We rent equipment to research labs, student teams and trade-fair exhibitors, who treat it roughly. We need a small differential drive robot base on which they bolt their own equipment.

1. Volume and price: 500 a year, a middle-priced product.
2. Payload: 100 kg, spread about the middle, with its centre of mass up to 120 mm above the deck. The deck is at most 200 mm above the floor.
3. Driving: 3 km/h on the level and a 1 in 20 ramp, fully loaded, without tipping when it starts or stops. It turns on the spot.
4. Feedback: each wheel's travel in steps of 0.5 mm or finer.
5. Supply: our 18 V (20 V max), 6 Ah, 110 Wh slide-on tool packs, changed without tools. A pack is 125 × 80 × 68 mm. It slides on by two side grooves 6 mm high, 8 mm below its top, and takes two 0.9 mm blades 20 mm apart.
6. Power: at most 180 W at rated pull and speed, and one hour of mixed driving at a mean of 100 W.
7. Storage: our cases are 550 × 550 × 300 mm inside. One person lifts the base, so at most 12 kg with its pack.
8. Mounting: hirers use M5 bolts on a 30 mm grid.
9. Emergency stop: on top, out of reach of the hirer's software. The loaded robot stops from full speed within 0.75 m.
10. Surroundings: indoors. IP10 is enough for the base, but its wheels meet dust and mopped floors and need IP54. Leave 40 mm of clearance under everything but the wheels.
11. Computer: on board, open to the hirer's software, with network and USB.
12. Repair: our workshop changes a drive wheel in 15 minutes with hand tools.

The maker builds machines in small series. It has machining, sheet metal, welding, printing and assembly, and regular suppliers of castings, forgings, extrusions, mouldings, rubber, electronics and coatings.

The designer's answer:

**What 100 kg asks of the wheels**

Payload and a base of about 10 kg weigh 1,080 N. Rolling takes some 2 %, or 22 N, and the ramp 54 N. On a 171 mm wheel that is 76 × 0.0855 / 2 = 3.2 N m for each of two driven wheels. 3 km/h needs 93 rpm.

I put the load centre 97 mm ahead of the drive axle. With the castor swung forward, the axle carries 70 % of the payload, 343 N a wheel. With the base's share I design for 400 N, and 1.2 kN in a shock.

**Three points on the floor**

| Choice | Taken | Weighed against it | Why that loses |
|---|---|---|---|
| Wheels | two driven, one castor | four driven, skid steered, 300 mm wheelbase | turning scrubs with about 0.7 × 1,080 × 0.15 = 113 N m; four 5 N m wheels give 49 |
| | | middle axle, castor at each end | a rigid frame on four points can lift a drive wheel; it needs springing |
| Drive | hub motor, no gears | 3,000 rpm motor inboard | needs about 27:1, with gears to wear and backlash in the feedback |
| Frame | one bent 8 mm plate | the same in 3 mm | 190 MPa, at its yield |
| | | welded frame with wheel brackets | more pieces, and heat distortion at the axles |

**A plate that is also the axle carrier**

The deck is 360 mm wide over two bent flanges, and each flange runs down into a tab that holds a wheel. The deck's top is 172.2 mm above the floor. Across the middle, the bending moment is 343 × (0.2095 − 0.082) = 44 N m. I count only the 185 mm between the flanges, of which six grid holes leave 153 mm, so the stress is 44,000 / (153 × 8² / 6) = 27 MPa, and roughly double at the hole edges. 5052-H32 yields at 193 MPa and takes the 12 mm inside bend. A 6.35 mm plate would save about 0.5 kg, but it sees 43 MPa, and a 1.2 kN shock would put some 300 MPa at its hole edges and leave it bent.

The price of a plain plate is flexibility. I estimate 1.4 mm of sag at the tail and 0.65° of wheel lean under full load, still to be tested.

**The wheel is the motor**

The bought stator gives 0.951 N m/A, so its rated 5 A gives 4.8 N m, and 5 N m takes 5.3 A. The ramp needs 3.2 N m. Peak torque is 14 N m at 15 A. The stator sits on a fixed hollow axle, and thirty magnets turn round it with a 0.6 mm gap.

The tyre's middle is 29.5 mm from the mounting face, between bearings centred at 18.5 and 43.6 mm. A 1.2 kN shock puts 0.67 kN on the 6904 and 0.53 kN on the 6902, whose static ratings are about 3.6 and 2.2 kN. At the root of the axle's 20 mm seat the stress is 1,200 × 15.5 / 753 = 25 MPa. A side push of 280 N at the floor, the tyre's grip under 400 N, is worse: it adds 280 × 85.5 / 25.1 = 0.95 kN to one bearing or the other, 1.2 kN in all, and the axle then sees 40 MPa.

An 800-line code ring read in quadrature gives 3,200 counts a turn, or 537 / 3,200 = 0.17 mm.

**Starting and stopping without tipping**

The payload alone would tip over the drive axle at 9.81 × 97 / 292.2 = 3.3 m/s², and the low base makes that 3.4. Peak torque at 18 V gives 28 / 0.0855 / 110 = 3.0, but a full pack's 21 V can raise that to 3.5 and lift the castor. With a part load it lifts sooner, so the drives' speed ramp is held to 1.5 m/s². Tail first, the drives allow 0.3 m/s at most, in a setting that the hirer's software can't change.

The stop button opens a loop through both drives. Logic that the controller can't override then cuts the motors from the supply and shorts their phases. A holding brake would add mass and cost to each wheel. I left it out, so until it is added the base must be parked on the level.

**Materials and processes at 500 a year**

| Piece | Material | Process and what it asks |
|---|---|---|
| Chassis plate | 5052-H32 | laser, two bends, brushed; holes cut flat, but the rows 7 mm from the bends cut small and drilled to size after bending |
| Axle | C45 | turned, knurled, drilled |
| Stator carrier | 6061-T6 | turned, milled |
| Rotor shell, wheel cover | A356 | gravity die cast, seats turned; a solid shell blank would weigh 1.5 kg and go mostly to chips |
| Flux ring | S235 | turned from tube, knurled |
| Magnet cage | PBT-GF30 | injection moulded |
| Tyre | natural rubber | moulded, with radial tread segments |
| Sensor and drive boards | FR4 | etched, placed; their surface-mounted chips, such as the encoder's reader, aren't modelled |
| Heat spreader | 6061-T6 | milled |
| Thermal pad | silicone | die cut |
| Drive cover; computer cover; battery adapter | PC; ABS; ABS V0 | injection moulded, openings arranged for a straight pull |
| Computer plate, power tray | 5052-H32 | laser, tapped |
| Contact blade | brass C260 | laser, bent, tinned |

Bought: stators, magnets, bearings, seals, a 150 kg castor with a 127 mm wheel, the stop switch and its box, a Raspberry Pi 4 with a CAN board, converter, fuses, splices and brake resistor.

**Supply and cables under the deck**

The pack slides in from the tail and hangs 86 mm above the floor. Both wheels stalled draw 26 A at 18 V, so the main fuse is 30 A, on 2.5 mm² wire. Fuses, splices, converter and brake resistor sit on a tray 8 mm below the deck, which leaves room for the hirer's bolt ends. The resistor takes braking energy when a full pack can't.

Each wheel has one 7.5 mm cable. It leaves through the axle's 9 mm bore and ends in an inline plug.

**Assembly and service**

Spreaders, boards, adapter and computer go under the deck first, then the tray. Each wheel is closed as a unit: cover and bearing on the axle, stator, sensor board, then the rotor lowered squarely over it in a press. The magnet cage leads it, so the magnets can't strike the teeth. Castor, stop box and pack follow.

To change a wheel, part its plug, undo four M6 screws and draw the cable down out of the open 12 mm slot in the tab.

**Check against the brief**

1. Volume: the processes suit 500 a year. Price: not costed.
2. Payload: 27 MPa in the deck's middle section against 193; full-load test to come. Deck height: met, 172.2 mm.
3. Speed: met on the level, 110 rpm or 0.98 m/s. Ramp: met at 18 V, 3.2 of the 4 N m in item 6, at up to (18 / √3 − 3.4 × 0.7) / (0.951 / 1.5) = 12.6 rad/s or 121 rpm against 93; not shown at 15 V, where the same sum gives only 95. Tipping: met at full load, as a start up the ramp takes 1.5 + 9.81 / 20 = 2.0 and an emergency stop 2.3, against 3.4 m/s²; an emergency stop with a part load, driving tail first, is to be tested, though 2.3 m/s² at full load becomes 2.3 × 110 / 60 = 4.2 with 50 kg, and from full speed would tip it. So the drives hold tail-first speed to 0.3 m/s, which can lift the load 0.3² / 19.6 = 5 mm; it goes over at 16 or more on the level, and at 16 − 97 / 20 = 11 down the ramp. Turning on the spot: met, the wheels turn opposite ways with up to 28 / 0.0855 × 0.2095 = 69 N m, against 0.7 × 1,080 × 0.045 / 4 = 9 to twist the tyres and 0.02 × 1,080 × 0.322 = 7 to roll.
4. Feedback: met, 0.17 mm.
5. Pack: met, it slides on and latches: 3.2 mm lips enter its 6 mm grooves, the 0.91 mm blades stand 20 mm apart, and a thumb draws the latch.
6. Power: at 5 N m, 115 W of work, 2 × 1.5 × 5.3² × 0.7 = 59 W of copper loss and 6 W for the computer make 180 W, which leaves nothing for losses in the iron and the drives. So the drives hold the lasting pull to 4 N m: 92 + 37 + 6 = 135 W leaves 45 W for these losses and the wheel brakes; to be tested. Running time: 110 / 100 = 1.1 h; to be tested.
7. Case: met, 471 mm long with the castor at its worst, 464 wide, 269.2 high. Mass: met as modelled, about 10 kg, which leaves 2 for the two brakes.
8. Grid: met, with 90 deck holes. Fourteen hold the base's own parts, and others are covered by the drives, adapter, computer and stop box, and one partly by a cable tie mount. The tray comes off to fit nuts above it.
9. Stop button: on top, met, on the deck. Its loop bypasses the computer; that no command over CAN overrides the drives' logic is to be tested. Stop: estimated at 0.5 m on the level; to be tested. Missed on the ramp, where it creeps on.
10. IP10, and IP54 at the wheels: to be tested. Clearance: met, 51 mm at the castor fork and 60 at the wheel tabs.
11. Computer: met, a Raspberry Pi 4 that the hirer can program, its network and USB sockets open at the cover's side.
12. Wheel change: to be timed.

Weak spots, all still open:
- Without power the wheels roll free, and on a 1 in 20 ramp the stopped robot creeps. Each wheel needs a spring-applied brake that holds at least 54 × 0.0855 / 2 = 2.3 N m whenever the power is off or the stop button's loop is open; its place has to be worked out.
- 5 N m and full speed come together only from 19 V. At 15 V, 5 N m lasts to 75 rpm. The warm winding's resistance has to be measured before release; if the ramp's 93 rpm isn't reached at 15 V, the stator needs fewer turns.
- A 1.2 kN shock puts 27 × 1,200 / 343 = 94 MPa in the plain plate and about twice that at the hole edges, which is barely under its yield. A loaded robot should therefore take sills at a crawl until one has crossed them at full speed without staying bent. The hole edges' stress must first be worked out in full, and the plate thickened or ribbed if it reaches yield.
- The M3 and M4 bolt ends stand up to 6 mm above the deck, and the tie for the stop button's wires 11 mm, so a large payload plate needs spacers; the buyer has yet to say whether hirers can be asked to fit them.

**Not yet safe on a ramp**

The model that follows still lacks the wheel brakes, and they hold up its release.

design.py (build123d, millimetres) builds the pieces and their assembly, and ends with product, the parts list, where each made piece names the folder of its shop programs. Its other words: bodies: what moves as one, the first standing still; joins: how the copies of a body hold; joints: a tree, each at 0 in the pose drawn; holds_by: the pair that keeps a setting, or hand, or load; stops: copies that meet at the end of a range; rolls: how it runs on the floor; cables: drawn only; order: each copy with the way it comes from, and how far; show: about six seconds of the product at work; along: threaded on before the wire is fixed; in_place: wound, tied or threaded where it sits; carries: the load of its use; yearly: how many are made in a year; spec: the ratings, loads, sizes and flows of such a product; drives: what moves each axis; tools: tool points with their payload. Part 1 of 3:

FILE: design.py
"""Differential-drive robot base: a bent deck on two hub motor wheels and a swivel caster."""
import functools
import math

from build123d import *


# ---------------------------------------------------------------- chassis plate
WHEEL_D, TRACK = 171, 419
AXLE_Z = WHEEL_D / 2
AXLE_DROP = 86.65
DECK_Z = AXLE_Z + AXLE_DROP
PLATE_T, BEND_R = 8, 12
UNDER_Z = DECK_Z - PLATE_T
HALF_W = 180
FLAT_HALF = HALF_W - BEND_R - PLATE_T
TAIL_X, SHOULDER_X, STEM_X, NOSE_R = 25, -160, -292, 25
FLANGE_DEPTH, FLANGE_CORNER, TAB_SLOPE, TAB_BLEND = 50, 17, 45, 15
GRID, GRID_X, GRID_HOLE = 30, 5, 5.3
GRID_ROWS = (5, 5, 5, 5, 5, 5, 4, 3, 2, 1)  # holes to each side of the centre line, from the tail forward
FLANGE_HOLES = 6
PASS_D, PASS_X, PASS_Y = 20, (-10, -160), 135
STEM_D, STEM_HOLE = 12.7, 13.2  # 1/2-13 UNC caster stem
MOUNT_PCD, MOUNT_HOLE, CABLE_SLOT = 36, 6.6, 12  # wheel face: four M6 on a 36 circle

# ---------------------------------------------------------------- hub motor wheel: z runs outward from the mounting face
TYRE_W, TYRE_MID = 45, TRACK / 2 - HALF_W
CROWN_HALF, CROWN_DROP, SIDEWALL_R, TYRE_MOUTH_R = 15, 1.8, 78, 69
TREAD_PITCHES, TREAD_DEPTH, GROOVE_W, GROOVE_RISE, GROOVE_DRAFT = 48, 1.1, 0.5, 2.4, 27
TREAD_FLOOR, GROOVE_FLARE = WHEEL_D / 2 - TREAD_DEPTH, GROOVE_RISE * math.tan(math.radians(GROOVE_DRAFT))
GROOVE_LINE = ((6.5, -0.4, 0.3), (12.5, 0.8, 1.2), (18, 2.8, 2.9), (22.6, 5.3, 6.3))  # across and along from the middle of the tread, and how far it has fallen there
NOTCH_W, NOTCH_L, DOT_GAP = 1.2, 2.8, 3.2
CUSHION_HOLES, CUSHION_R, CUSHION_D = 36, 74, 5.5
SEAT_R, LIP_R, RIM_Z, LIP_Z, FACE_Z, FACE_R = 66, 67.5, 12, 47, 51, 64
TYRE_GRIP = 1.4  # the bead is stretched this much over its seat
BEAD_WELL_R = 62  # the outer half of the bead drops into a well, whose two walls take the side load
KEYS, KEY_D, KEY_R, KEY_END = 10, 6.35, 67.2, 30  # ribs in the bead lie in flutes of the seat and carry the torque
SPOKES, SPOKE_W, SPOKE_FROM, SPOKE_SLOT, SLOT_FROM = 5, 19, 15.5, 9, 23.5
HUB_RING_R, PATTERN_R, PATTERN_DEPTH, PATTERN_DRAFT, EYE_R, EYE_W = 17.5, 57.5, 1.2, 15, 9.5, 2
SPOKE_ANGLE = -4
COVER_Z, COVER_WALL, COVER_SCREWS, COVER_SCREW_R, COVER_SCREW_ANGLE = 8, 3.3, 10, 62.3, 18
HEAD_SINK_D, HEAD_SINK = 6.5, 1.8
COVER_TAP, COVER_DRILL = 9.5, 12
FLANGE_D, FLANGE_T, AXLE_BORE = 48, 8.5, 9
SEAL_D, SEAL_OD, SEAL_W, SEAL_Z = 24, 32, 4, 9.5  # G 24 x 32 x 4 lip seal
BIG_D, BIG_OD, BIG_W, BIG_Z = 20, 37, 9, 14  # bearing 6904
SMALL_D, SMALL_OD, SMALL_W, SMALL_Z = 15, 28, 7, 40.1  # bearing 6902
CLIP_D, CLIP_T, CLIP_GROOVE, CLIP_Z = 19, 1.2, 1.3, BIG_Z + BIG_W  # DIN 471 for a 20 shaft
CLIP_PLAY = CLIP_GROOVE - CLIP_T  # the preload holds bearing and circlip against the groove's outer wall, so this lies behind them
WAVE_Z, WAVE_D, WAVE_T, WAVE_FREE, WAVES = 38.6, (15.3, 19), 0.4, 2.7, 2.5  # two turns of flat wire, crest to crest, which preload the bearings; waves in each turn
WIRE_HOLE, WIRE_Z = 6.5, 27.8
RELIEF_D, RELIEF_T = 18, 2.5  # the flange of the cable's strain relief is shut in here by the wheel tab
KNURL_D, KNURL_Z, AXLE_END = 18, 31.5, 46.8
PIN_D, PIN_L, PIN_Z, PIN_R, KEYWAY_W, KEYWAY_R = 3, 6, 36.2, 10, 3.175, 9.8  # a spring pin opposite the wire hole clocks the carrier
TAB_D, TAB_R, TAB_GROOVE = 5.4, 33.8, 5.556  # a tab in the laminations' bore clocks the stator
PRESS, BEARING_PRESS, BEARING_PLAY = 0.04, 0.02, 0.012  # on the diameter: press fits, the N7 seats of the turning outer rings, the g6 seats of the inner rings
COVER_HUB_R, COVER_CONE_R, SPIGOT_Z, SPIGOT_PLAY, COVER_RIBS, COVER_RIB_R = 21.5, 28, 14.2, 0.05, 6, 35
FLOOR_Z, LAND_Z, LAND_R, BOSS_R, BOSS_Z, WELL_R = 46.3, 45.7, (39, 47), 17, 39.8, 56.3
SHELL_RIBS, SHELL_RIB_R, RIB_W = 8, 27, 3
TEETH, STATOR_R, TIP_R, YOKE_R, STATOR_BORE_R, TOOTH_W, SLOT_GAP = 27, 52.4, 50.3, 37.5, 33, 5, 2.2
STACK_Z, STACK_L, INSULATOR_T, COIL_R, COIL_HEAD = 16.5, 20, 0.8, (38.7, 49.5), 3.6
STACK_END = STACK_Z + STACK_L
POLES, AIR_GAP, MAGNET_T, MAGNET_ARC = 30, 0.6, 2.5, 10.6
FLUX_IN_R, FLUX_R, FLUX_Z, FLUX_L = STATOR_R + AIR_GAP + MAGNET_T, 58.5, 14.5, 24
CAGE_R, CAGE_PLAY, CAGE_RELIEF, GATE_FLAT, FINGER, FINGER_L = STATOR_R + 0.2, 0.05, 0.5, 0.6, (1.8, 1.2), 10
CARRIER_IN_R, CARRIER_LIP_R, CARRIER_HUB_R, CARRIER_TOP, WEB_Z, HUB_END = 27.5, 34.5, 13.5, 41, (KNURL_Z, 35), 38.3
WINDOWS, WINDOW_R, WINDOW_W, WINDOW_ARC, WIRE_NOTCH, NOTCH_Z = 3, 20, 12, 60, 14, 36
SENSOR_T, SENSOR_R, SENSOR_ARC = 1.2, (19.5, STATOR_R - 0.4), 100
SENSOR_SCREW_R, SENSOR_SCREW_ANGLE, SENSOR_TAP, SENSOR_DRILL = 30.5, 36, 6, 8
HALL_R, HALL_ANGLES, HALL_PITCH, HALL_POCKET, LEAD_HOLE = 50.7, (-40, 0, 40), 1.27, (4, 4.8, 3.8), 0.75
BEAD_R, BEAD_ANGLE, BEAD_PITCH = 37.2, -20, 2
CODE_R, CODE_W, CODE_T = 43, 7, 0.3  # 800 lines at 75 an inch
ZH_POLES, ZH_PITCH, ZH_BODY, ZH_MATED, ZH_R, ZH_ANGLE = 8, 1.5, (3.5, 13.5, 4.5), 5.6, 22.5, 27  # JST ZH top-entry socket under the board
WHEEL_CABLE_D = 7.5

# ---------------------------------------------------------------- servo drives: z runs down from the deck's underside
DRIVE_X, DRIVE_Y, DRIVE_BOLTS = GRID_X - 2 * GRID, 4 * GRID, 2 * GRID
SPREADER_W, SPREADER_L, SPREADER_T, SPREADER_CORNER = 74, 91, 5, 5
SPREADER_MID = (SPREADER_L - SPREADER_W) / 2
SEAT_X, SEAT_HOLES_Y = SPREADER_W / 2 - SPREADER_CORNER, (42, 49)  # two raised seats at the front; the inner one carries the power tray
BOARD_L, BOARD_W, BOARD_T, BOARD_Z, BOARD_CORNER = 66, 50, 1.6, 8, 2
BOARD_TOP = BOARD_Z + BOARD_T
BOARD_HOLES, BOARD_HOLE, POST_D = (58, 42), 3.2, 6.5
ISLAND_AT, ISLAND, ISLAND_CORNER, PAD_T, PAD_SQUEEZE = (9, -8.5), (26, 12), 3, 1, 0.15
ISLAND_Z = BOARD_Z - PAD_T + PAD_SQUEEZE
EARS, EAR_W, EAR_T = ((21, 32.5), (-21, -32.5)), 8, 2
HOOD, HOOD_H, HOOD_ROUND, WALL, DRAFT, SHUT_OFF = (73, 57), 21.5, (5, 3), 2, 2, 4
POLE_PITCH, TERMINAL_POLES, TERMINAL_Y, TERMINAL_H, ENTRY_Z, PIN_HOLE = 5.08, 7, -20, 13.8, 4.2, 1.3
GH_PITCH, GH_DEPTH, GH_H, GH_INSET = 1.25, 4.05, 4.25, 1.2  # JST GH side-entry sockets
USB_X, CAN_X, FEEDBACK_Y, STOP_Y = -18, (-1, 9.5), 3, 11
# name: (poles, middle of the mouth, the way it faces)
SOCKETS = {
    "feedback": (8, (BOARD_L / 2 - GH_INSET, FEEDBACK_Y), 0),
    "can in": (4, (CAN_X[0], BOARD_W / 2 - GH_INSET), 90),
    "can out": (4, (CAN_X[1], BOARD_W / 2 - GH_INSET), 90),
}
PLUG_OUT = 2.5
ENABLE_X, ENABLE_PITCH, ENABLE_HOLE = -29.2, 2.54, 1.1

# ---------------------------------------------------------------- computer: z runs down from the deck's underside
COMPUTER_X, COMPUTER_Y, COMPUTER_BOLT_Y = GRID_X - 6 * GRID, -46, (0, -2 * GRID)
CASE, CASE_H, CASE_GAP, CASE_ROUND = (112, 64), 33, 0.5, (2.5, 0.8)
TRAY, TRAY_T, TRAY_CORNER = (106, 58), 3.04, 3
PI, PI_T, PI_X, PI_HOLES, PI_HOLE_X = (85, 56), 1.6, 7.5, (58, 49), -2.5  # Raspberry Pi hole pattern
LOW_POST, HIGH_POST = 5, 11
PI_Z = TRAY_T + LOW_POST
HAT_Z = PI_Z + PI_T + HIGH_POST
HAT_TOP = HAT_Z + PI_T
POWER_JACK_X, HAT_TERMINAL_Y = PI_X - 31.3, 8

# ---------------------------------------------------------------- battery and its adapter
ADAPTER_X, ADAPTER_W, ADAPTER_H, ADAPTER_WALL, ADAPTER_CORNER = (-64, 27), 64, 26, 2.5, 5
ADAPTER_BOLT_X, ADAPTER_BOSS, ADAPTER_NOSE = (GRID_X, GRID_X - GRID), 5, 9.4
RAIL_Z, LIP_T, LIP_Y, LIP_X, LIP_L = 17.7, 3.2, 22.3, (-30, 8), 24
SLIDE_Y, ADAPTER_RIB, RIB_OFF, CATCH_X, GUIDE_X, GUIDE_Z, GUIDE_SLOT = 19, 1.8, 7.2, 21, -49.3, 16, 1.2
RAMP_L, RAMP_H = 5, 2  # lead-in of the lips and the slide ribs
SLEEVE_D, SLEEVE_BORE, SLEEVE_PRESS, SLEEVE_WASHER = 7, 4.3, 0.08, (12, 1)  # the bolts tighten on steel sleeves, not on the plastic
BLADE_T, BLADE_Y, BLADE_X, BLADE_SEAT, BLADE_H, BLADE_L, BLADE_FOOT, BLADE_BEND = 0.91, 10, -55, 9, 11, 24, 8, 1
BLADE_HOLE, SOLDER_HOLE, SOLDER_AT = 2.4, 2.2, (-1, 7.5)
BATTERY_X, BATTERY_W, BATTERY_H, BATTERY_CORNER = (-56, 69), 80, 68, 9
BATTERY_Z = UNDER_Z - 9.7 - BATTERY_H
SPLIT_Z, SPLIT_STEP, SHOULDER_Z, TOWER_W, TOWER_X, LATCH_W = (22, 32), 28, 47, 52, -47, 38

# ---------------------------------------------------------------- caster: x runs from the stem toward the axle
CASTER_ANGLE, TRAIL, CASTER_D, CASTER_W, CORE_R = -20, 30, 127, 32, 51.5
CASTER_Z = CASTER_D / 2
FORK_T, FORK_HALF, FORK_R, FORK_TOP, FORK_BACK, EYE_OUT, FORK_BLEND = 2.8, 22.5, 32, 140, 42, 12, 16
RACE_R, RACE_Z, CUP_Z, STEM_UP = 31, 149, 159, 29.35
UPPER_BALLS, LOWER_BALLS, BALL_D = (24, 149.5, 26), (14.5, 140, 16), 4.8  # radius, height and count of each row
BOLT_D, WIDE_WASHER, STEM_NUT = 9.5, (35, 2.6), (19, 11)

# ---------------------------------------------------------------- stop box: z runs up from the deck
BOX_AT, BOX, BOX_CORNER, BASE_H, LID_H, BOX_WALL, BOX_SCREWS = (-233, 4), (69, 75), 4, 32, 33, 2.5, (58, 64)
BOX_H = BASE_H + LID_H
BOX_BOLTS = [(GRID_X - 8 * GRID, y) for y in (0, GRID)]
PANEL_HOLE, DISC_D, DISC_T, COLLAR_D, MUSHROOM_D, SKIRT_D, SKIRT_Z, BRIM_Z, BUTTON_TOP = 22.3, 60, 1.5, 30, 41, 29, 76, 89, 97  # 22 mm panel device
STROKE = 4
GLAND_Z, GLAND_D, KNOCKOUT_D = 17, 20, 21  # M20 x 1.5 gland
TIE_AT, TIE_ANGLE = (-187, 117), 45

# ---------------------------------------------------------------- wiring parts under the deck
# They hang on a tray that keeps them clear of the payload's nuts and bolt ends
POWER_X, POWER_HALF, POWER_NOTCH, POWER_T, POWER_CORNER, POWER_SLOT = (-140, -70), 93, (-87, 80), 3.04, 3, (5.4, 3.4)
POWER_FACE = BOARD_Z + POWER_T
LUG_W, LUG_T, LUG_HOLE = 8, 3, 3.4
SPLICE_X, SPLICE_Y, SPLICE, SPLICE_PITCH, SPLICE_HOLES = -122, 16.5, (18.5, 30, 8.4), 5.6, ((-13.25, 10), (-13.25, -10))
FUSE_AT, BRANCH_AT, FUSE, FUSE_HOLES = (-80, 54), (-80, -54), (14, 32, 13), ((-11, 10), (-11, -10))
CONVERTER_AT, CONVERTER, CONVERTER_HOLES = (-125.5, -62.5), (27, 46, 14), ((0, 26.5), (0, -26.5))
RESISTOR_AT, RESISTOR, RESISTOR_HOLES = (-125, 66), (14, 49, 15), ((10.7, -19.85), (-10.7, 19.85))
HARNESS_X, HARNESS_Y, HARNESS_DEPTH = GRID_X - 4.5 * GRID, 3.5 * GRID, 5.55  # two ties carry the thin leads across the deck between its holes
JOINT_X, JOINT_Y, JOINT_Z, JOINT_D, JOINT_L = -4, 163.35, 142, 13, 40  # inline wheel plug
CABLE_LOOPS = {-1: ((70, -155, 91), (66, -137, 138)), 1: ((62, 144, 97), (51, 144, 151))}  # the corners of each wheel cable's loop behind the tail

LOW = (Align.CENTER, Align.CENTER, Align.MIN)
HIGH = (Align.CENTER, Align.CENTER, Align.MAX)
CUT = Mode.SUBTRACT


def polar(r, angle):
    return r * math.cos(math.radians(angle)), r * math.sin(math.radians(angle))


def corners(size):
    return [(sx * size[0] / 2, sy * size[1] / 2) for sx, sy in ((1, 1), (-1, 1), (-1, -1), (1, -1))]


def outline(points, plane=Plane.XZ):
    """A sketch of straight lines; on its own plane it is a half section (r, z) to revolve."""
    with BuildSketch(plane) as sketch:
        with BuildLine():
            Polyline(*points, close=True)
        make_face()
    return sketch.sketch


def sector(r0, r1, arc, z=0):
    """A piece of a ring, centred on +x."""
    with BuildSketch(Plane.XY.offset(z)) as sketch:
        with BuildLine():
            ThreePointArc(polar(r0, -arc / 2), (r0, 0), polar(r0, arc / 2))
            Line(polar(r0, arc / 2), polar(r1, arc / 2))
            ThreePointArc(polar(r1, arc / 2), (r1, 0), polar(r1, -arc / 2))
            Line(polar(r1, -arc / 2), polar(r0, -arc / 2))
        make_face()
    return sketch.sketch


def ring(bore, outside, height, z=0):
    with BuildPart() as part:
        with BuildSketch(Plane.XY.offset(z)):
            Circle(outside / 2)
            Circle(bore / 2, mode=CUT)
        extrude(amount=height)
    return part.part


def hexagon(across, height, z=0):
    """A hexagon with its corners turned off at both ends."""
    r, tip = across / 2, across / math.sqrt(3) + 0.01
    edge = (tip - r) * math.tan(math.radians(30))
    with BuildPart() as part:
        with BuildSketch(Plane.XY.offset(z)):
            RegularPolygon(r, 6, major_radius=False)
        extrude(amount=height)
        revolve(outline([(0, z), (r - 0.05, z), (tip, z + edge), (tip, z + height - edge), (r - 0.05, z + height), (0, z + height)]), Axis.Z, mode=Mode.INTERSECT)
    return part.part


# ================================================================ chassis plate
def grid_holes():
    return [(GRID_X - i * GRID, j * GRID) for i, n in enumerate(GRID_ROWS) for j in range(-n, n + 1)]


def deck_sketch():
    """The flat between the two bends."""
    far = math.hypot(SHOULDER_X - STEM_X, FLAT_HALF)
    touch = math.degrees(math.atan2(FLAT_HALF, SHOULDER_X - STEM_X) + math.acos(NOSE_R / far))
    nose = Vector(STEM_X, 0) + Vector(*polar(NOSE_R, touch))
    with BuildSketch() as sketch:
        with BuildLine():
            Polyline((nose.X, -nose.Y), (SHOULDER_X, -FLAT_HALF), (TAIL_X, -FLAT_HALF), (TAIL_X, FLAT_HALF), (SHOULDER_X, FLAT_HALF), nose)
            ThreePointArc(nose, (STEM_X - NOSE_R, 0), (nose.X, -nose.Y))
        make_face()
        with Locations(grid_holes()):
            Circle(GRID_HOLE / 2, mode=CUT)
        with Locations([(x, side * PASS_Y) for x in PASS_X for side in (1, -1)]):
            Circle(PASS_D / 2, mode=CUT)
        with Locations((STEM_X, 0)):
            Circle(STEM_HOLE / 2, mode=CUT)
    return sketch.sketch


def flange_sketch():
    """A flange with its wheel tab, below the bend; y = 0 is the top of the deck."""
    top = -BEND_R - PLATE_T
    touch = Vector(0, -AXLE_DROP) + Vector(*polar(TAIL_X, 270 - TAB_SLOPE))
    root_x = touch.X - (-FLANGE_DEPTH - touch.Y) / math.tan(math.radians(TAB_SLOPE))
    with BuildSketch() as sketch:
        with BuildLine():
            Polyline((TAIL_X, -AXLE_DROP), (TAIL_X, top), (SHOULDER_X, top), (SHOULDER_X, -FLANGE_DEPTH), (root_x, -FLANGE_DEPTH), touch)
            ThreePointArc(touch, (0, -AXLE_DROP - TAIL_X), (TAIL_X, -AXLE_DROP))
        make_face()
        fillet(sketch.vertices().sort_by_distance((SHOULDER_X, -FLANGE_DEPTH))[0], FLANGE_CORNER)
        fillet(sketch.vertices().sort_by_distance((root_x, -FLANGE_DEPTH))[0], TAB_BLEND)
        with Locations((0, -AXLE_DROP - TAIL_X)):
            SlotCenterToCenter(2 * TAIL_X, CABLE_SLOT, rotation=90, mode=CUT)
        fillet(sketch.vertices().group_by(Axis.Y)[0], 2)
        with Locations((0, -AXLE_DROP)):
            with PolarLocations(MOUNT_PCD / 2, 4, 45):
                Circle(MOUNT_HOLE / 2, mode=CUT)
        with Locations([(GRID_X - i * GRID, -GRID) for i in range(FLANGE_HOLES)]):
            Circle(GRID_HOLE / 2, mode=CUT)
    return sketch.sketch


def make_chassis_plate():
    """Origin on top of the deck, over the middle of the axle."""
    with BuildPart() as part:
        extrude(deck_sketch(), PLATE_T, dir=(0, 0, -1))
        for side in (1, -1):
            with BuildSketch(Plane.YZ.offset(SHOULDER_X)):
                with Locations((side * FLAT_HALF, -BEND_R - PLATE_T)):
                    Circle(BEND_R + PLATE_T)
                    Circle(BEND_R, mode=CUT)
                    Rectangle(30, 30, align=(Align.MIN if side > 0 else Align.MAX, Align.MIN), mode=Mode.INTERSECT)
            extrude(amount=TAIL_X - SHOULDER_X)
            extrude(Plane.XZ.offset(-side * HALF_W) * flange_sketch(), PLATE_T, dir=(0, -side, 0))
    return part.part


# ================================================================ hub motor wheel
def axle_section():
    """The outside of the axle, from its tip to the mounting face."""
    small, knurl, big, seal, flange = (SMALL_D - BEARING_PLAY) / 2, (KNURL_D + PRESS) / 2, (BIG_D - BEARING_PLAY) / 2, SEAL_D / 2, FLANGE_D / 2
    return [(small - 0.6, AXLE_END), (small, AXLE_END - 0.6), (small, WAVE_Z), (knurl - 0.3, WAVE_Z), (knurl, WAVE_Z - 1.2), (knurl, KNURL_Z),
            (big - 0.3, KNURL_Z), (big, KNURL_Z - 0.3), (big, BIG_Z - CLIP_PLAY), (seal - 0.4, BIG_Z - CLIP_PLAY), (seal, BIG_Z - 0.8), (seal, FLANGE_T),
            (flange - 0.5, FLANGE_T), (flange, FLANGE_T - 0.5), (flange, 0.5), (flange - 0.5, 0)]


BORE_END = WIRE_Z + WIRE_HOLE / 2


def axle_mouth():
    """The strain relief's recess, from the mounting face to the cable bore."""
    bore, recess = AXLE_BORE / 2, RELIEF_D / 2
    return [(recess + 0.3, 0), (recess, 0.3), (recess, RELIEF_T), (bore + 0.5, RELIEF_T), (bore, RELIEF_T + 0.5)]


def make_axle():
    bore = AXLE_BORE / 2
    with BuildPart() as part:
        revolve(outline([(0, AXLE_END), *axle_section(), *axle_mouth(), (bore, BORE_END), (0, BORE_END + bore / math.tan(math.radians(70)))]), Axis.Z)
        add(ring(CLIP_D, BIG_D + 1, CLIP_GROOVE, CLIP_Z - CLIP_PLAY), mode=CUT)
        with PolarLocations(MOUNT_PCD / 2, 4, 45):
            Cylinder(3, FLANGE_T, align=LOW, mode=CUT)  # M6
        with BuildSketch(Plane.YZ):
            with Locations((0, WIRE_Z)):
                Circle(WIRE_HOLE / 2)
        extrude(amount=BIG_D, mode=CUT)
        with BuildSketch(Plane.YZ.offset(PIN_L - PIN_R)):
            with Locations((0, PIN_Z)):
                Circle(PIN_D / 2)
        extrude(amount=-PIN_L, mode=CUT)
    return part.part


def cover_inside():
    """The faces of the cover that stay as cast, from the hub to the spigot."""
    wall = COVER_Z + COVER_WALL
    return [(COVER_HUB_R, CLIP_Z), (COVER_HUB_R + 0.5, BIG_Z + 0.5), (COVER_CONE_R, wall), (FLUX_IN_R - 1.5, wall), (FLUX_IN_R - 0.5, wall + 0.8), (FLUX_IN_R - 0.3, SPIGOT_Z)]


def cover_bore():
    """Bearing seat and seal seat, from the inside out."""
    seat = (BIG_OD - BEARING_PRESS) / 2
    return [(seat + 0.5, CLIP_Z), (seat, CLIP_Z - 0.5), (seat, BIG_Z), (SEAL_OD / 2, BIG_Z), (SEAL_OD / 2, SEAL_Z + 0.4), (SEAL_OD / 2 + 0.4, SEAL_Z)]


def rib(r0, r1, z, high):
    """A cast rib along +x that stands high at r0 and runs out at r1, with drafted flanks."""
    with BuildPart() as part:
        with BuildSketch(Plane.XY.offset(z - math.copysign(1, high))):
            with Locations(((r0 + r1) / 2, 0)):
                Rectangle(r1 - r0, RIB_W + 0.6)
        with BuildSketch(Plane.XY.offset(z + high)):
            with Locations(((r0 + r1 - 3 * abs(high)) / 2, 0)):
                Rectangle(r1 - r0 - 3 * abs(high), RIB_W - 0.4)
        loft()
    return part.part


def cover_ribs():
    return [Rot(0, 0, k * 360 / COVER_RIBS) * rib(COVER_HUB_R - 1, COVER_RIB_R, COVER_Z + COVER_WALL, 2.6) for k in range(COVER_RIBS)]


def make_wheel_cover():
    spigot = FLUX_R - SPIGOT_PLAY / 2
    with BuildPart() as part:
        revolve(outline([*cover_inside(), (spigot - 0.5, SPIGOT_Z), (spigot, SPIGOT_Z - 0.5), (spigot, RIM_Z), (LIP_R, RIM_Z), (LIP_R, COVER_Z + 0.5), (LIP_R - 0.5, COVER_Z),
                         (FLANGE_D / 2 + 2.5, COVER_Z), (FLANGE_D / 2 + 1, SEAL_Z), *cover_bore()[::-1]]), Axis.Z)
        add(cover_ribs())
        with Locations((0, 0, COVER_Z)):
            with PolarLocations(COVER_SCREW_R, COVER_SCREWS, COVER_SCREW_ANGLE):
                Cylinder(HEAD_SINK_D / 2, HEAD_SINK, align=LOW, mode=CUT)
                Cylinder(1.7, RIM_Z - COVER_Z, align=LOW, mode=CUT)
    return part.part


def shell_floor(land=LAND_Z):
    """The inside of the shell, from the bearing boss to the flux ring's shoulder."""
    return [(BOSS_R + 0.4, FLOOR_Z - 1), (BOSS_R + 1.4, FLOOR_Z), (LAND_R[0] - 1.5, FLOOR_Z), (LAND_R[0], land), (LAND_R[1], land), (LAND_R[1] + 1.5, FLOOR_Z),
            (WELL_R - 2.3, FLOOR_Z), (WELL_R - 0.3, FLOOR_Z - 2), (WELL_R, FLUX_Z + FLUX_L)]


def shell_face():
    """The outside of the shell, from its lip to the middle."""
    return [(LIP_R, LIP_Z), (LIP_R - 0.1, LIP_Z + 1.5), (LIP_R - 1.2, FACE_Z - 0.9), (FACE_R, FACE_Z), (0, FACE_Z)]


def shell_ribs():
    return [Rot(0, 0, k * 360 / SHELL_RIBS) * rib(BOSS_R - 1, SHELL_RIB_R, FLOOR_Z, -1.8) for k in range(SHELL_RIBS)]


@functools.cache
def spoke_pattern():
    """The recesses that leave five hairpin spokes, a hub ring and a rim standing."""
    with BuildSketch(Plane.XY.offset(FACE_Z)) as fields:
        Circle(PATTERN_R)
        Circle(HUB_RING_R, mode=CUT)
        with PolarLocations(SPOKE_FROM + 30, SPOKES):
            SlotOverall(60, SPOKE_W, mode=CUT)
        fillet([v for v in fields.vertices() if math.hypot(v.X, v.Y) > PATTERN_R - 0.1], 5)
        fillet([v for v in fields.vertices() if math.hypot(v.X, v.Y) < HUB_RING_R + 0.1], 0.8)
        with PolarLocations((SLOT_FROM + PATTERN_R + 1) / 2, SPOKES):
            SlotOverall(PATTERN_R + 1 - SLOT_FROM, SPOKE_SLOT)
    with BuildPart() as part:
        for face in fields.sketch.faces():
            extrude(face, -PATTERN_DEPTH, taper=PATTERN_DRAFT)
        revolve(outline([(EYE_R - EYE_W / 2, FACE_Z), (EYE_R - 0.5, FACE_Z - 0.7), (EYE_R + 0.5, FACE_Z - 0.7), (EYE_R + EYE_W / 2, FACE_Z)]), Axis.Z)
    return part.part


def shell_bore():
    """The small bearing's seat, from its mouth to the relief that clears the inner ring."""
    seat, bottom = (SMALL_OD - BEARING_PRESS) / 2, SMALL_Z + SMALL_W
    return [(seat + 0.5, BOSS_Z), (seat, BOSS_Z + 0.5), (seat, bottom), (seat - 2.8, bottom), (seat - 3.4, bottom + 0.4)]


def make_rotor_shell():
    with BuildPart() as part:
        revolve(outline([(0, shell_bore()[-1][1]), *shell_bore()[::-1], (BOSS_R, BOSS_Z), *shell_floor(),
                         (FLUX_R, FLUX_Z + FLUX_L), (FLUX_R, RIM_Z + 0.5), (FLUX_R + 0.5, RIM_Z), (SEAT_R - 0.6, RIM_Z), (SEAT_R, RIM_Z + 1.5),
                         (SEAT_R, TYRE_MID), (BEAD_WELL_R, TYRE_MID), (BEAD_WELL_R, LIP_Z), *shell_face()]), Axis.Z)
        add(shell_ribs())
        add(spoke_pattern(), mode=CUT)
        with Locations((0, 0, RIM_Z)):
            with PolarLocations(COVER_SCREW_R, COVER_SCREWS, COVER_SCREW_ANGLE):
                Cylinder(1.5, COVER_TAP, align=LOW, mode=CUT)  # M3
                Cylinder(1.25, COVER_DRILL, align=LOW, mode=CUT)
            with PolarLocations(KEY_R, KEYS):
                Cylinder(KEY_D / 2, KEY_END - RIM_Z, align=LOW, mode=CUT)
    return part.part


def make_flux_ring():
    """Knurled outside, so that it still grips when the warm shell has grown."""
    outside = FLUX_R + PRESS
    with BuildPart() as part:
        revolve(outline([(FLUX_IN_R + 0.3, 0), (outside, 0), (outside, FLUX_L - 1.5), (outside - 0.5, FLUX_L), (FLUX_IN_R + 0.3, FLUX_L), (FLUX_IN_R, FLUX_L - 0.3), (FLUX_IN_R, 0.3)]), Axis.Z)
    return part.part


CAGE_T = STACK_Z - FLUX_Z


def make_magnet_cage():
    """The magnets stop on its ring, and its fingers set their pitch. The ring goes over the stator first, and keeps the magnets off the teeth on the way in."""
    outside = FLUX_IN_R - CAGE_PLAY
    with BuildPart() as part:
        revolve(outline([(CAGE_R + 0.8, 0), (outside, 0), (outside, CAGE_T), (CAGE_R + CAGE_RELIEF, CAGE_T), (CAGE_R, CAGE_T - CAGE_RELIEF), (CAGE_R, 0.8)]), Axis.Z)
        Box(2 * (outside - GATE_FLAT), 2 * FLUX_R, CAGE_T, align=LOW, mode=Mode.INTERSECT)  # the gates' scars lie on two flats
        with PolarLocations(CAGE_R + CAGE_RELIEF + 0.1 + FINGER[0] / 2, POLES, 180 / POLES):
            add(drafted(FINGER, 0.3, CAGE_T, CAGE_T + FINGER_L, 0.6))
    return part.part


def make_magnet():
    with BuildPart() as part:
        extrude(sector(STATOR_R + AIR_GAP, FLUX_IN_R - 0.03, MAGNET_ARC), STACK_L, dir=(0, 0, 1))
    return part.part


def tyre_section():
    """The tyre's half section from the axis out to the tread."""
    top, half = WHEEL_D / 2, TYRE_W / 2
    with BuildSketch(Plane.XZ) as sketch:
        with BuildLine():
            crown = ThreePointArc((top - CROWN_DROP, -CROWN_HALF), (top, 0), (top - CROWN_DROP, CROWN_HALF))
            for end, side in ((0, -1), (1, 1)):
                TangentArc(crown @ end, (SIDEWALL_R, side * half), tangent=side * (crown % end))
            Polyline((SIDEWALL_R, -half), (0, -half), (0, half), (SIDEWALL_R, half))
        make_face()
    return sketch.sketch


def tyre_bore():
    bead, well, half = SEAT_R - TYRE_GRIP, BEAD_WELL_R - TYRE_GRIP, TYRE_W / 2
    low, high = RIM_Z - TYRE_MID, LIP_Z - TYRE_MID
    return [(0, -half), (TYRE_MOUTH_R, -half), (LIP_R + 0.2, low), (bead, low), (bead, 0), (well, 0), (well, high), (LIP_R + 0.2, high), (TYRE_MOUTH_R, half), (0, half)]


def groove(line):
    """A groove with drafted flanks along (across, along, drop) points; it lies on +x."""
    foot, mouth = GROOVE_W / 2, GROOVE_W / 2 + GROOVE_FLARE
    with BuildPart() as part:
        loft([outline([(r, a - foot), (r + GROOVE_RISE, a - mouth), (r + GROOVE_RISE, a + mouth), (r, a + foot)], Plane.XY.offset(w)) for w, a, drop in line for r in [TREAD_FLOOR - drop]], ruled=True)
    return part.part


def notch(across, along, drop, length):
    with BuildPart() as part:
        for rise, more in ((0, 0), (GROOVE_RISE, 2 * GROOVE_FLARE)):
            with BuildSketch(Plane.YZ.offset(TREAD_FLOOR + 0.2 - drop + rise)):
                with Locations((along, across)):
                    Rectangle(length + more, NOTCH_W)
        loft()
    return part.part


@functools.cache
def tread_cuts():
    """One S-shaped groove with its notches and shoulder sipes, round the tyre."""
    half_pitch = math.pi * SIDEWALL_R / TREAD_PITCHES
    with BuildPart() as pitch:
        add(groove([(-w, -a, drop) for w, a, drop in GROOVE_LINE[::-1]] + list(GROOVE_LINE)))
        for side in (1, -1):
            add(groove([(side * w, side * (a - half_pitch), drop) for w, a, drop in GROOVE_LINE[2:]]))
            for w, a, drop in GROOVE_LINE[:2]:
                add(notch(side * (w + NOTCH_W / 2 + 0.1), side * a - NOTCH_L / 2, drop, NOTCH_L - 1))
                add(notch(side * (w + NOTCH_W / 2 + 0.1), side * a + DOT_GAP, drop, 0.8))
    return [Rot(0, 0, (k + 0.3) * 360 / TREAD_PITCHES) * s for k in range(TREAD_PITCHES) for s in pitch.solids()]


@functools.cache
def make_tyre():
    """Origin in the middle of the tread's width."""
    with BuildPart() as part:
        revolve(tyre_section(), Axis.Z)
        revolve(outline(tyre_bore()), Axis.Z, mode=CUT)
        with Locations((0, 0, RIM_Z - TYRE_MID)):
            with PolarLocations(KEY_R - TYRE_GRIP, KEYS):
                Cone(KEY_D / 2 - 0.3, KEY_D / 2, TYRE_MID - RIM_Z, align=LOW)
        with PolarLocations(CUSHION_R, CUSHION_HOLES, 5):
            Cylinder(CUSHION_D / 2, TYRE_W, mode=CUT)
        add(tread_cuts(), mode=CUT, clean=False)
    return part.part


def make_stator_carrier():
    seat, bore = STATOR_BORE_R + PRESS, KNURL_D / 2
    with BuildPart() as part:
        revolve(outline([(bore + 0.4, WEB_Z[0]), (CARRIER_IN_R, WEB_Z[0]), (CARRIER_IN_R, STACK_Z), (seat - 0.5, STACK_Z), (seat, STACK_Z + 1.5),
                         (seat, STACK_END), (CARRIER_LIP_R, STACK_END), (CARRIER_LIP_R, CARRIER_TOP), (CARRIER_IN_R, CARRIER_TOP), (CARRIER_IN_R, WEB_Z[1]), (CARRIER_HUB_R, WEB_Z[1]),
                         (CARRIER_HUB_R, HUB_END), (bore, HUB_END), (bore, WEB_Z[0] + 0.4)]), Axis.Z)
        with BuildSketch(Plane.XY.offset(KNURL_Z)):
            for k in range(WINDOWS):
                SlotArc(Edge.make_circle(WINDOW_R, start_angle=k * 360 / WINDOWS - WINDOW_ARC / 2, end_angle=k * 360 / WINDOWS + WINDOW_ARC / 2), WINDOW_W)
            with Locations((-KEYWAY_R / 2, 0)):
                SlotCenterToCenter(KEYWAY_R, KEYWAY_W)
        extrude(amount=HUB_END - KNURL_Z, mode=CUT)
        with Locations((TAB_R, 0, STACK_Z)):
            Cylinder(TAB_GROOVE / 2, STACK_L, align=LOW, mode=CUT)
        with Locations((CARRIER_LIP_R - 2, 0, NOTCH_Z)):
            Box(16, WIRE_NOTCH, CARRIER_TOP - NOTCH_Z, align=LOW, mode=CUT)
        with Locations([(*polar(SENSOR_SCREW_R, side * SENSOR_SCREW_ANGLE), CARRIER_TOP) for side in (1, -1)]):
            Cylinder(1.25, SENSOR_TAP, align=HIGH, mode=CUT)  # M2.5
            Cylinder(1.025, SENSOR_DRILL, align=HIGH, mode=CUT)
    return part.part


TOOTH_ANGLE = 180 / TEETH


def teeth_sketch(bore_r, out_r):
    with BuildSketch() as sketch:
        Circle(out_r)
        Circle(min(TIP_R, out_r), mode=CUT)
        with PolarLocations(TIP_R, TEETH):
            Rectangle(6, SLOT_GAP, mode=CUT)
        with PolarLocations((YOKE_R + TIP_R) / 2, TEETH, TOOTH_ANGLE):
            Rectangle(TIP_R - YOKE_R + 0.6, TOOTH_W)
        Circle(YOKE_R)
        Circle(bore_r, mode=CUT)
    return sketch.sketch


def make_stator_stack():
    with BuildPart() as part:
        extrude(teeth_sketch(STATOR_BORE_R, STATOR_R), STACK_L)
        with Locations((TAB_R, 0)):
            Cylinder(TAB_D / 2, STACK_L, align=LOW)
        with Locations([Rot(0, 0, a) * Pos(HALL_R + 0.4, 0, STACK_L) for a in HALL_ANGLES]):
            Box(*HALL_POCKET, align=HIGH, mode=CUT)
    return part.part


def make_stator_insulator():
    with BuildPart() as part:
        with BuildSketch():
            Circle(YOKE_R)
            with PolarLocations((YOKE_R + TIP_R - 0.4) / 2, TEETH, TOOTH_ANGLE):
                Rectangle(TIP_R - YOKE_R + 0.4, TOOTH_W)
            Circle(CARRIER_LIP_R + 0.3, mode=CUT)
        extrude(amount=INSULATOR_T)
    return part.part


def make_stator_winding():
    """Twenty-seven tooth coils and the ring of jumpers that joins them; origin in the middle of the stack."""
    with BuildPart() as coil:
        for r in COIL_R:
            width = 2 * r * math.tan(math.radians(TOOTH_ANGLE)) - 0.7
            with BuildSketch(Plane.YZ.offset(r)):
                RectangleRounded(width, STACK_L + 2 * COIL_HEAD, 3.4)
        loft()
        Box(2 * STATOR_R, TOOTH_W, STACK_L + 2 * INSULATOR_T, mode=CUT)
    with BuildPart() as part:
        with PolarLocations(0, TEETH, TOOTH_ANGLE):
            add(coil.part)
        add(ring(2 * YOKE_R - 2, 2 * COIL_R[0] + 2, 1.8, -STACK_L / 2 - COIL_HEAD + 0.5))
    return part.part


def sensor_sketch():
    with BuildSketch() as sketch:
        add(sector(*SENSOR_R, SENSOR_ARC))
        fillet(sketch.vertices(), 1.5)
    return sketch.sketch


def lead_places(r, angle, pitch, count):
    return [(Rot(0, 0, angle) * Pos(r, (k - (count - 1) / 2) * pitch)).position for k in range(count)]


def make_sensor_board():
    with BuildPart() as part:
        with BuildSketch():
            add(sensor_sketch())
            with Locations([polar(SENSOR_SCREW_R, side * SENSOR_SCREW_ANGLE) for side in (1, -1)]):
                Circle(1.35, mode=CUT)
            with Locations([p for a in HALL_ANGLES for p in lead_places(HALL_R, a, HALL_PITCH, 3)] + lead_places(BEAD_R, BEAD_ANGLE, BEAD_PITCH, 2) + lead_places(ZH_R, ZH_ANGLE, ZH_PITCH, ZH_POLES)):
                Circle(LEAD_HOLE / 2, mode=CUT)
        extrude(amount=SENSOR_T)
    return part.part


def make_hall_sensor():
    """TO-92S; origin on the underside of the board."""
    drop = CARRIER_TOP - STACK_END + 0.4
    with BuildPart() as part:
        with Locations((0, 0, -drop)):
            Box(1.5, 4, 3, align=HIGH)
            with GridLocations(0, HALL_PITCH, 1, 3):
                Cylinder(0.3, drop + SENSOR_T + 0.6, align=LOW)
    return part.part


def make_thermistor():
    with BuildPart() as part:
        with BuildSketch(Plane.XY.offset(STACK_END + INSULATOR_T - CARRIER_TOP)):
            SlotOverall(3.4, 2, rotation=90)
        extrude(amount=2)
        with Locations((0, 0, -2)):
            with GridLocations(0, BEAD_PITCH, 1, 2):
                Cylinder(0.3, 2 + SENSOR_T + 0.6, align=LOW)
    return part.part


ZH_MOUTH, ZH_KEY = (ZH_BODY[0] - 1, ZH_BODY[1] - 1.2, ZH_BODY[2] - 1.2), (1, 1.6)


def make_sensor_socket():
    """Origin on the underside of the board; a slot in one wall keys the plug."""
    with BuildPart() as part:
        Box(*ZH_BODY, align=HIGH)
        with Locations((0, 0, -ZH_BODY[2])):
            Box(*ZH_MOUTH, align=LOW, mode=CUT)
            with Locations((ZH_MOUTH[0] / 2, 0)):
                Box(2 * ZH_KEY[0], ZH_KEY[1] + 0.2, ZH_MOUTH[2], align=LOW, mode=CUT)
        with GridLocations(0, ZH_PITCH, 1, ZH_POLES):
            Cylinder(0.25, SENSOR_T + 1, align=LOW)
    return part.part


def make_sensor_plug():
    high = ZH_MATED - ZH_BODY[2] + ZH_MOUTH[2]
    with BuildPart() as part:
        with Locations((0, 0, -ZH_MATED)):
            Box(ZH_MOUTH[0] + PRESS, ZH_MOUTH[1] + PRESS, high, align=LOW)
            with Locations((ZH_MOUTH[0] / 2, 0)):
                Box(*ZH_KEY, high, align=LOW)
    return part.part


def make_spring_pin():
    with BuildPart() as part:
        add(ring(PIN_D - 1.2, PIN_D + PRESS, PIN_L))
        chamfer(part.edges().filter_by(GeomType.CIRCLE).group_by(SortBy.RADIUS)[-1], 0.3)
        Box(PIN_D, 0.3, PIN_L, align=(Align.MIN, Align.CENTER, Align.MIN), mode=CUT)
    return part.part


def make_code_ring():
    return ring(2 * CODE_R - CODE_W, 2 * CODE_R + CODE_W, CODE_T)


def inner_ring(bore, outside, width):
    return ring(bore, bore + 0.32 * (outside - bore), width)


def outer_ring(bore, outside, width):
    """The outer ring with its two seals."""
    gap, race = (bore + 0.32 * (outside - bore)) / 2 + 0.05, outside / 2 - 0.16 * (outside - bore)
    with BuildPart() as part:
        revolve(outline([(gap, 0.3), (race, 0.3), (race, 0), (outside / 2, 0), (outside / 2, width), (race, width), (race, width - 0.3), (gap, width - 0.3)]), Axis.Z)
    return part.part


def make_shaft_seal():
    lip, out = SEAL_D / 2, SEAL_OD / 2
    with BuildPart() as part:
        revolve(outline([(out, 0), (out, SEAL_W), (lip + 1, SEAL_W), (lip - 0.1, 1.4), (lip - 0.1, 0.9), (lip + 0.8, 0.9), (lip + 1.8, SEAL_W - 1), (out - 1, SEAL_W - 1), (out - 1, 0)]), Axis.Z)
    return part.part


def make_circlip():
    with BuildPart() as part:
        with BuildSketch():
            with Locations((0.5, 0)):
                Circle(CLIP_D / 2 + 2.1)
            with Locations([(-CLIP_D / 2 - 1.4, y) for y in (2.9, -2.9)]):
                Circle(2)
                Circle(0.9, mode=CUT)
            Circle(CLIP_D / 2, mode=CUT)
            with Locations((-CLIP_D / 2, 0)):
                Rectangle(10, 2.2, mode=CUT)
        extrude(amount=CLIP_T)
    return part.part


def make_wave_washer():
    """The troughs of the second turn stand on the crests of the first."""
    (r0, r1), steps, halves = (d / 2 for d in WAVE_D), 4, round(2 * WAVES)
    turn = (SMALL_Z - WAVE_Z + 0.2) / 2
    rise = turn - WAVE_T - 0.01
    tips = [(turn + 0.01) * (k // halves) + rise * (k % 2) for k in range(2 * halves)]
    with BuildPart() as part:
        for k, (start, end) in enumerate(zip(tips, tips[1:])):
            rises = [start + (end - start) * math.sin(math.pi / 2 * n / steps) ** 2 for n in range(steps + 1)]
            loft([Rot(0, 0, (k + n / steps) * 360 / halves) * outline([(r0, z), (r1, z), (r1, z + WAVE_T), (r0, z + WAVE_T)]) for n, z in enumerate(rises)])
    return part.part


def make_grommet():
    """The strain relief that is moulded on the wheel cable: a flange, and a spigot that seals the axle's bore."""
    cable, spigot, flange = WHEEL_CABLE_D / 2, AXLE_BORE / 2 + 0.1, RELIEF_D / 2 - 0.1
    with BuildPart() as part:
        revolve(outline([(cable, 0), (flange, 0), (flange, RELIEF_T), (spigot, RELIEF_T), (spigot, FLANGE_T - 0.5), (spigot - 0.4, FLANGE_T), (cable, FLANGE_T)]), Axis.Z)
    return part.part


def make_wire_bush():
    return ring(WIRE_HOLE - 0.6, WIRE_HOLE + PRESS, 6.5)


# ================================================================ servo drive
SEAT_HOLES = [(side * SEAT_X, y) for side in (1, -1) for y in SEAT_HOLES_Y]


def spreader_sketch():
    with BuildSketch() as sketch:
        with Locations((0, SPREADER_MID)):
            RectangleRounded(SPREADER_W, SPREADER_L, SPREADER_CORNER)
    return sketch.sketch


def seats_sketch():
    with BuildSketch(Plane.XY.offset(SPREADER_T)) as sketch:
        with Locations([(side * SEAT_X, sum(SEAT_HOLES_Y) / 2) for side in (1, -1)]):
            SlotCenterToCenter(SEAT_HOLES_Y[1] - SEAT_HOLES_Y[0], 2 * SPREADER_CORNER, rotation=90)
    return sketch.sketch

def make_heat_spreader():
    with BuildPart() as part:
        extrude(spreader_sketch(), SPREADER_T)
        extrude(seats_sketch(), BOARD_Z - SPREADER_T)
        with BuildSketch():
            with Locations(ISLAND_AT):
                RectangleRounded(*ISLAND, ISLAND_CORNER)
        extrude(amount=ISLAND_Z)
        with Locations(corners(BOARD_HOLES)):
            Cylinder(POST_D / 2, BOARD_Z, align=LOW)
        with Locations(*corners(BOARD_HOLES), *EARS, *SEAT_HOLES):
            Cylinder(1.5, BOARD_Z, align=LOW, mode=CUT)  # M3
        with Locations((0, 0, SPREADER_T)):
            with GridLocations(DRIVE_BOLTS, DRIVE_BOLTS, 2, 2):
                CounterSinkHole(2.25, 4.5, SPREADER_T, 90)  # ISO 10642 M4
    return part.part


def make_thermal_pad():
    with BuildPart() as part:
        with BuildSketch():
            RectangleRounded(*ISLAND, ISLAND_CORNER)
        extrude(amount=PAD_T)
    return part.part


def pole_x(k):
    return (k - (TERMINAL_POLES - 1) / 2) * POLE_PITCH


def make_drive_board():
    with BuildPart() as part:
        with BuildSketch():
            RectangleRounded(BOARD_L, BOARD_W, BOARD_CORNER)
            with Locations(corners(BOARD_HOLES)):
                Circle(BOARD_HOLE / 2, mode=CUT)
            with Locations([(pole_x(k), TERMINAL_Y) for k in range(TERMINAL_POLES)]):
                Circle(PIN_HOLE / 2, mode=CUT)
            with Locations([(ENABLE_X, STOP_Y + side * ENABLE_PITCH / 2) for side in (1, -1)]):
                Circle(ENABLE_HOLE / 2, mode=CUT)
        extrude(amount=BOARD_T)
    return part.part


def make_screw_terminal():
    """Seven poles; the wires enter from -y."""
    length = TERMINAL_POLES * POLE_PITCH
    with BuildPart() as part:
        extrude(outline([(-4.6, 0), (5.2, 0), (5.2, 8), (2.8, TERMINAL_H), (-2.8, TERMINAL_H), (-4.6, 8)], Plane.YZ), length / 2, both=True)
        with GridLocations(POLE_PITCH, 0, TERMINAL_POLES, 1):
            Cylinder(0.5, 3.5, align=HIGH)
            with Locations((0, -4.6, ENTRY_Z)):
                Box(3.4, 8, 4, mode=CUT)
            with Locations((0, 0, TERMINAL_H)):
                Cylinder(1.9, 2, align=HIGH, mode=CUT)
                Box(0.6, 3.4, 2.8, align=HIGH, mode=CUT)
    return part.part


def make_enable_terminal():
    """Two poles; the wires enter from -x."""
    with BuildPart() as part:
        Box(6.2, 5.6, 8.5, align=LOW)
        with GridLocations(0, ENABLE_PITCH, 1, 2):
            Cylinder(0.4, 3.5, align=HIGH)
            with Locations((-3.1, 0, 3)):
                Box(5, 2.2, 2.4, mode=CUT)
            with Locations((0, 0, 8.5)):
                Cylinder(1, 1.5, align=HIGH, mode=CUT)
    return part.part


def socket_width(poles):
    return (poles - 1) * GH_PITCH + 4.5


def gh_socket(poles):
    """Origin under the middle of the mouth, which faces +x."""
    with BuildPart() as part:
        Box(GH_DEPTH, socket_width(poles), GH_H, align=(Align.MAX, Align.CENTER, Align.MIN))
        with Locations((0, 0, GH_H / 2)):
            Box(6.4, socket_width(poles) - 1.6, GH_H - 1.2, mode=CUT)
    return part.part


def gh_plug(poles):
    with BuildPart() as part:
        with Locations((-3.2, 0, GH_H / 2)):
            Box(3.2 + PLUG_OUT, socket_width(poles) - 1.6 + PRESS, GH_H - 1.2 + PRESS, align=(Align.MIN, Align.CENTER, Align.CENTER))
        with Locations((0.3, 0, GH_H - 0.6)):
            Box(PLUG_OUT - 0.3, 2, 1, align=(Align.MIN, Align.CENTER, Align.MIN))
    return part.part


def socket_place(name):
    _, at, facing = SOCKETS[name]
    return Pos(*at, BOARD_TOP) * Rot(0, 0, facing)


def drafted(size, corner, z0, z1, draft=DRAFT, at=(0, 0)):
    """A block with round corners that has this size at z0 and narrows toward z1."""
    lean = abs(z1 - z0) * math.tan(math.radians(draft))
    with BuildPart() as part:
        for z, less in ((z0, 0), (z1, lean)):
            with BuildSketch(Plane.XY.offset(z)):
                with Locations(at):
                    RectangleRounded(size[0] - 2 * less, size[1] - 2 * less, corner - less)
        loft()
    return part.part


def doorway(place, width, height, depth=8):
    """A notch in a moulded wall that faces +x, open toward the rim; place lies on the rim, 1 mm inside the wall's face."""
    lean = height * math.tan(math.radians(SHUT_OFF))
    with BuildPart() as part:
        extrude(outline([(-width / 2 - lean, 0), (width / 2 + lean, 0), (width / 2, height), (-width / 2, height)], Plane.YZ), depth / 2, both=True)
    return place * part.part


def wall(size, facing, along):
    """A place on the rim of a cover, in the wall that faces this way."""
    x, y = polar(1, facing)
    return Pos((size[0] / 2 - 1) * x + along * abs(y), (size[1] / 2 - 1) * y + along * abs(x)) * Rot(0, 0, facing)


def hood(size, height, corner, edge, less=0.0):
    """The outside of a moulded cover, or with less = its wall the room in it."""
    with BuildPart() as part:
        add(drafted((size[0] - 2 * less, size[1] - 2 * less), max(corner - less, 2), 0, height - less))
        fillet(part.edges().group_by(Axis.Z)[-1], max(edge - less, 0.6))
    return part.part


def drive_cover_outside():
    """What the cavity forms: the hood, its two ears, the screwdriver slot and the vents."""
    with BuildPart() as part:
        add(hood(HOOD, HOOD_H, *HOOD_ROUND))
        for x, y in EARS:
            add(drafted((EAR_W, 12), 3.5, 0, EAR_T, at=(x, y - math.copysign(2, y))))
        with Locations(EARS):
            Cone(1.7, 1.8, EAR_T, align=LOW, mode=CUT)
        add(drafted((TERMINAL_POLES * POLE_PITCH + 1, 5.4), 2, HOOD_H, HOOD_H - WALL, at=(0, TERMINAL_Y)), mode=CUT)
        for k in range(-3, 4):
            add(drafted((2.4, 18), 1, HOOD_H, HOOD_H - WALL, at=(6 * k, 2)), mode=CUT)
    return part.part


# Terminal, USB, CAN, feedback and stop loop: place, width and height
HOOD_DOORS = [(wall(HOOD, facing, along), width, BOARD_TOP - SPREADER_T + over) for facing, along, width, over in
              ((270, 0, 34.5, ENTRY_Z + 3.5), (90, USB_X, 13, 5.5), (90, sum(CAN_X) / 2, 20, 6), (0, FEEDBACK_Y, 15, 6), (180, STOP_Y, 8, 6))]


def make_drive_cover():
    """Origin on the heat spreader."""
    with BuildPart() as part:
        add(drive_cover_outside())
        add(hood(HOOD, HOOD_H, *HOOD_ROUND, WALL), mode=CUT)
        add([doorway(*door) for door in HOOD_DOORS], mode=CUT)
    return part.part


# ================================================================ computer
PI_POSTS = [(PI_HOLE_X + x, y) for x, y in corners(PI_HOLES)]
TRAY_BOLTS = [(y - COMPUTER_Y, 0) for y in COMPUTER_BOLT_Y]


def tray_sketch():
    with BuildSketch() as sketch:
        RectangleRounded(*TRAY, TRAY_CORNER)
    return sketch.sketch


def make_computer_plate():
    with BuildPart() as part:
        extrude(tray_sketch(), TRAY_T)
        with Locations(PI_POSTS):
            Cylinder(1.25, TRAY_T, align=LOW, mode=CUT)  # M2.5
        with Locations([(*p, TRAY_T) for p in TRAY_BOLTS]):
            CounterSinkHole(1.7, 3.36, TRAY_T, 90)  # ISO 10642 M3
    return part.part


def standoff(length, stud, depth):
    with BuildPart() as part:
        add(hexagon(4.5, length))
        Cylinder(1.25, stud, align=HIGH)
        with Locations((0, 0, length)):
            Cylinder(1.25, depth, align=HIGH, mode=CUT)
    return part.part


def pi_board(length, x):
    with BuildPart() as part:
        with BuildSketch():
            with Locations((x, 0)):
                RectangleRounded(length, PI[1], 3)
            with Locations(PI_POSTS):
                Circle(1.35, mode=CUT)
        extrude(amount=PI_T)
    return part.part


def usb_tongue(more=0.0):
    """The shell of a USB-C plug, reaching toward +y."""
    with BuildPart() as part:
        with BuildSketch(Plane.XZ):
            SlotOverall(8.3 + more, 2.5 + more)
        extrude(amount=-6.5)
    return part.part


def make_computer():
    """Raspberry Pi 4: header and network socket toward +y, processor, memory, USB sockets, power and video jacks toward -y."""
    end, edge = PI_X + PI[0] / 2 + 2.5, -PI[1] / 2 - 1
    blocks = [(PI_HOLE_X, 24.5, 51, 5, 2.5), (-5.8, 4.5, 15, 15, 2.4), (10, 4.5, 10, 15, 1), (-23, 14, 11, 13, 1.6), (end - 10.7, 17.8, 21.4, 16, 13.5),
              (end - 8.7, -1, 17.4, 13.2, 16), (end - 8.7, -19, 17.4, 13.2, 16), (POWER_JACK_X, edge + 3.7, 9, 7.4, 3.2), (-9, edge + 3.7, 6.5, 7.4, 3), (4.5, edge + 3.7, 6.5, 7.4, 3)]
    with BuildPart() as part:
        add(pi_board(PI[0], PI_X))
        for x, y, long, wide, high in blocks:
            with Locations((x, y, PI_T)):
                Box(long, wide, high, align=LOW)
        with Locations([(end, y, PI_T + z) for y in (-1, -19) for z in (4, 12)]):
            Box(16, 12, 5, mode=CUT)
        with Locations((end, 17.8, PI_T + 6)):
            Box(20, 12, 8, mode=CUT)
        with Locations((POWER_JACK_X, edge, PI_T + 1.6)):
            add(usb_tongue(), mode=CUT)
    return part.part


def make_can_board():
    with BuildPart() as part:
        add(pi_board(65, PI_HOLE_X))
        with Locations((PI_HOLE_X, 24.5)):
            Box(51, 5, HIGH_POST - 2.5, align=HIGH)
        for x, y, long, wide, high in ((0, 0, 11.5, 7.5, 2.3), (-14, -4, 5, 4, 1.5), (12, -8, 11, 4.5, 3.5), (-31, HAT_TERMINAL_Y, 7, 10.5, 8.5)):
            with Locations((x, y, PI_T)):
                Box(long, wide, high, align=LOW)
    return part.part


def make_power_plug():
    """The USB-C plug of the 5 V lead; origin on the jack's mouth."""
    with BuildPart() as part:
        with BuildSketch(Plane.XZ):
            SlotOverall(11, 6)
        extrude(amount=11)
        add(usb_tongue(PRESS))
    return part.part


CASE_DEPTH = CASE_H - CASE_GAP
WELL_Z, PORTS_Z = HAT_TOP - CASE_GAP, PI_Z + PI_T - CASE_GAP
CASE_DOORS = [(wall(CASE, 0, 0), 51, PORTS_Z + 16.5), (wall(CASE, 270, POWER_JACK_X), 12, PORTS_Z + 5.5, 5), (wall(CASE, 180, HAT_TERMINAL_Y), 7, WELL_Z + 6.5)]  # network and USB, power, CAN


def case_outside():
    """What the cavity forms: the hood, four screw wells and the vents."""
    with BuildPart() as part:
        add(hood(CASE, CASE_DEPTH, *CASE_ROUND))
        with Locations([(*p, WELL_Z) for p in PI_POSTS]):
            Cone(1.4, 1.5, WALL, align=LOW, mode=CUT)
            with Locations((0, 0, WALL)):
                Cone(2.7, 2.9, CASE_DEPTH - WELL_Z - WALL, align=LOW, mode=CUT)
        for k in range(-3, 4):
            add(drafted((2.4, 30), 1, CASE_DEPTH, CASE_DEPTH - WALL, at=(PI_HOLE_X + 6 * k, 0)), mode=CUT)
    return part.part


def make_computer_cover():
    """Origin on its rim."""
    with BuildPart() as room:
        add(hood(CASE, CASE_DEPTH, *CASE_ROUND, WALL))
        with Locations([(*p, WELL_Z) for p in PI_POSTS]):
            Cone(4.2, 4.5, CASE_DEPTH - WELL_Z, align=LOW, mode=CUT)
        for x, y in PI_POSTS:
            add(drafted((5, 6), 1, CASE_DEPTH, WELL_Z, 1, (x, y + math.copysign(4, y))), mode=CUT)
    with BuildPart() as part:
        add(case_outside())
        add(room.part, mode=CUT)
        add([doorway(*door) for door in CASE_DOORS], mode=CUT)
    return part.part


# ================================================================ battery adapter: z runs down from the deck, x as on the robot
ADAPTER_L, ADAPTER_MID = ADAPTER_X[1] - ADAPTER_X[0], sum(ADAPTER_X) / 2
BLADE_SCREWS = [(BLADE_X, side * BLADE_Y + BLADE_FOOT / 2 + 1) for side in (1, -1)]
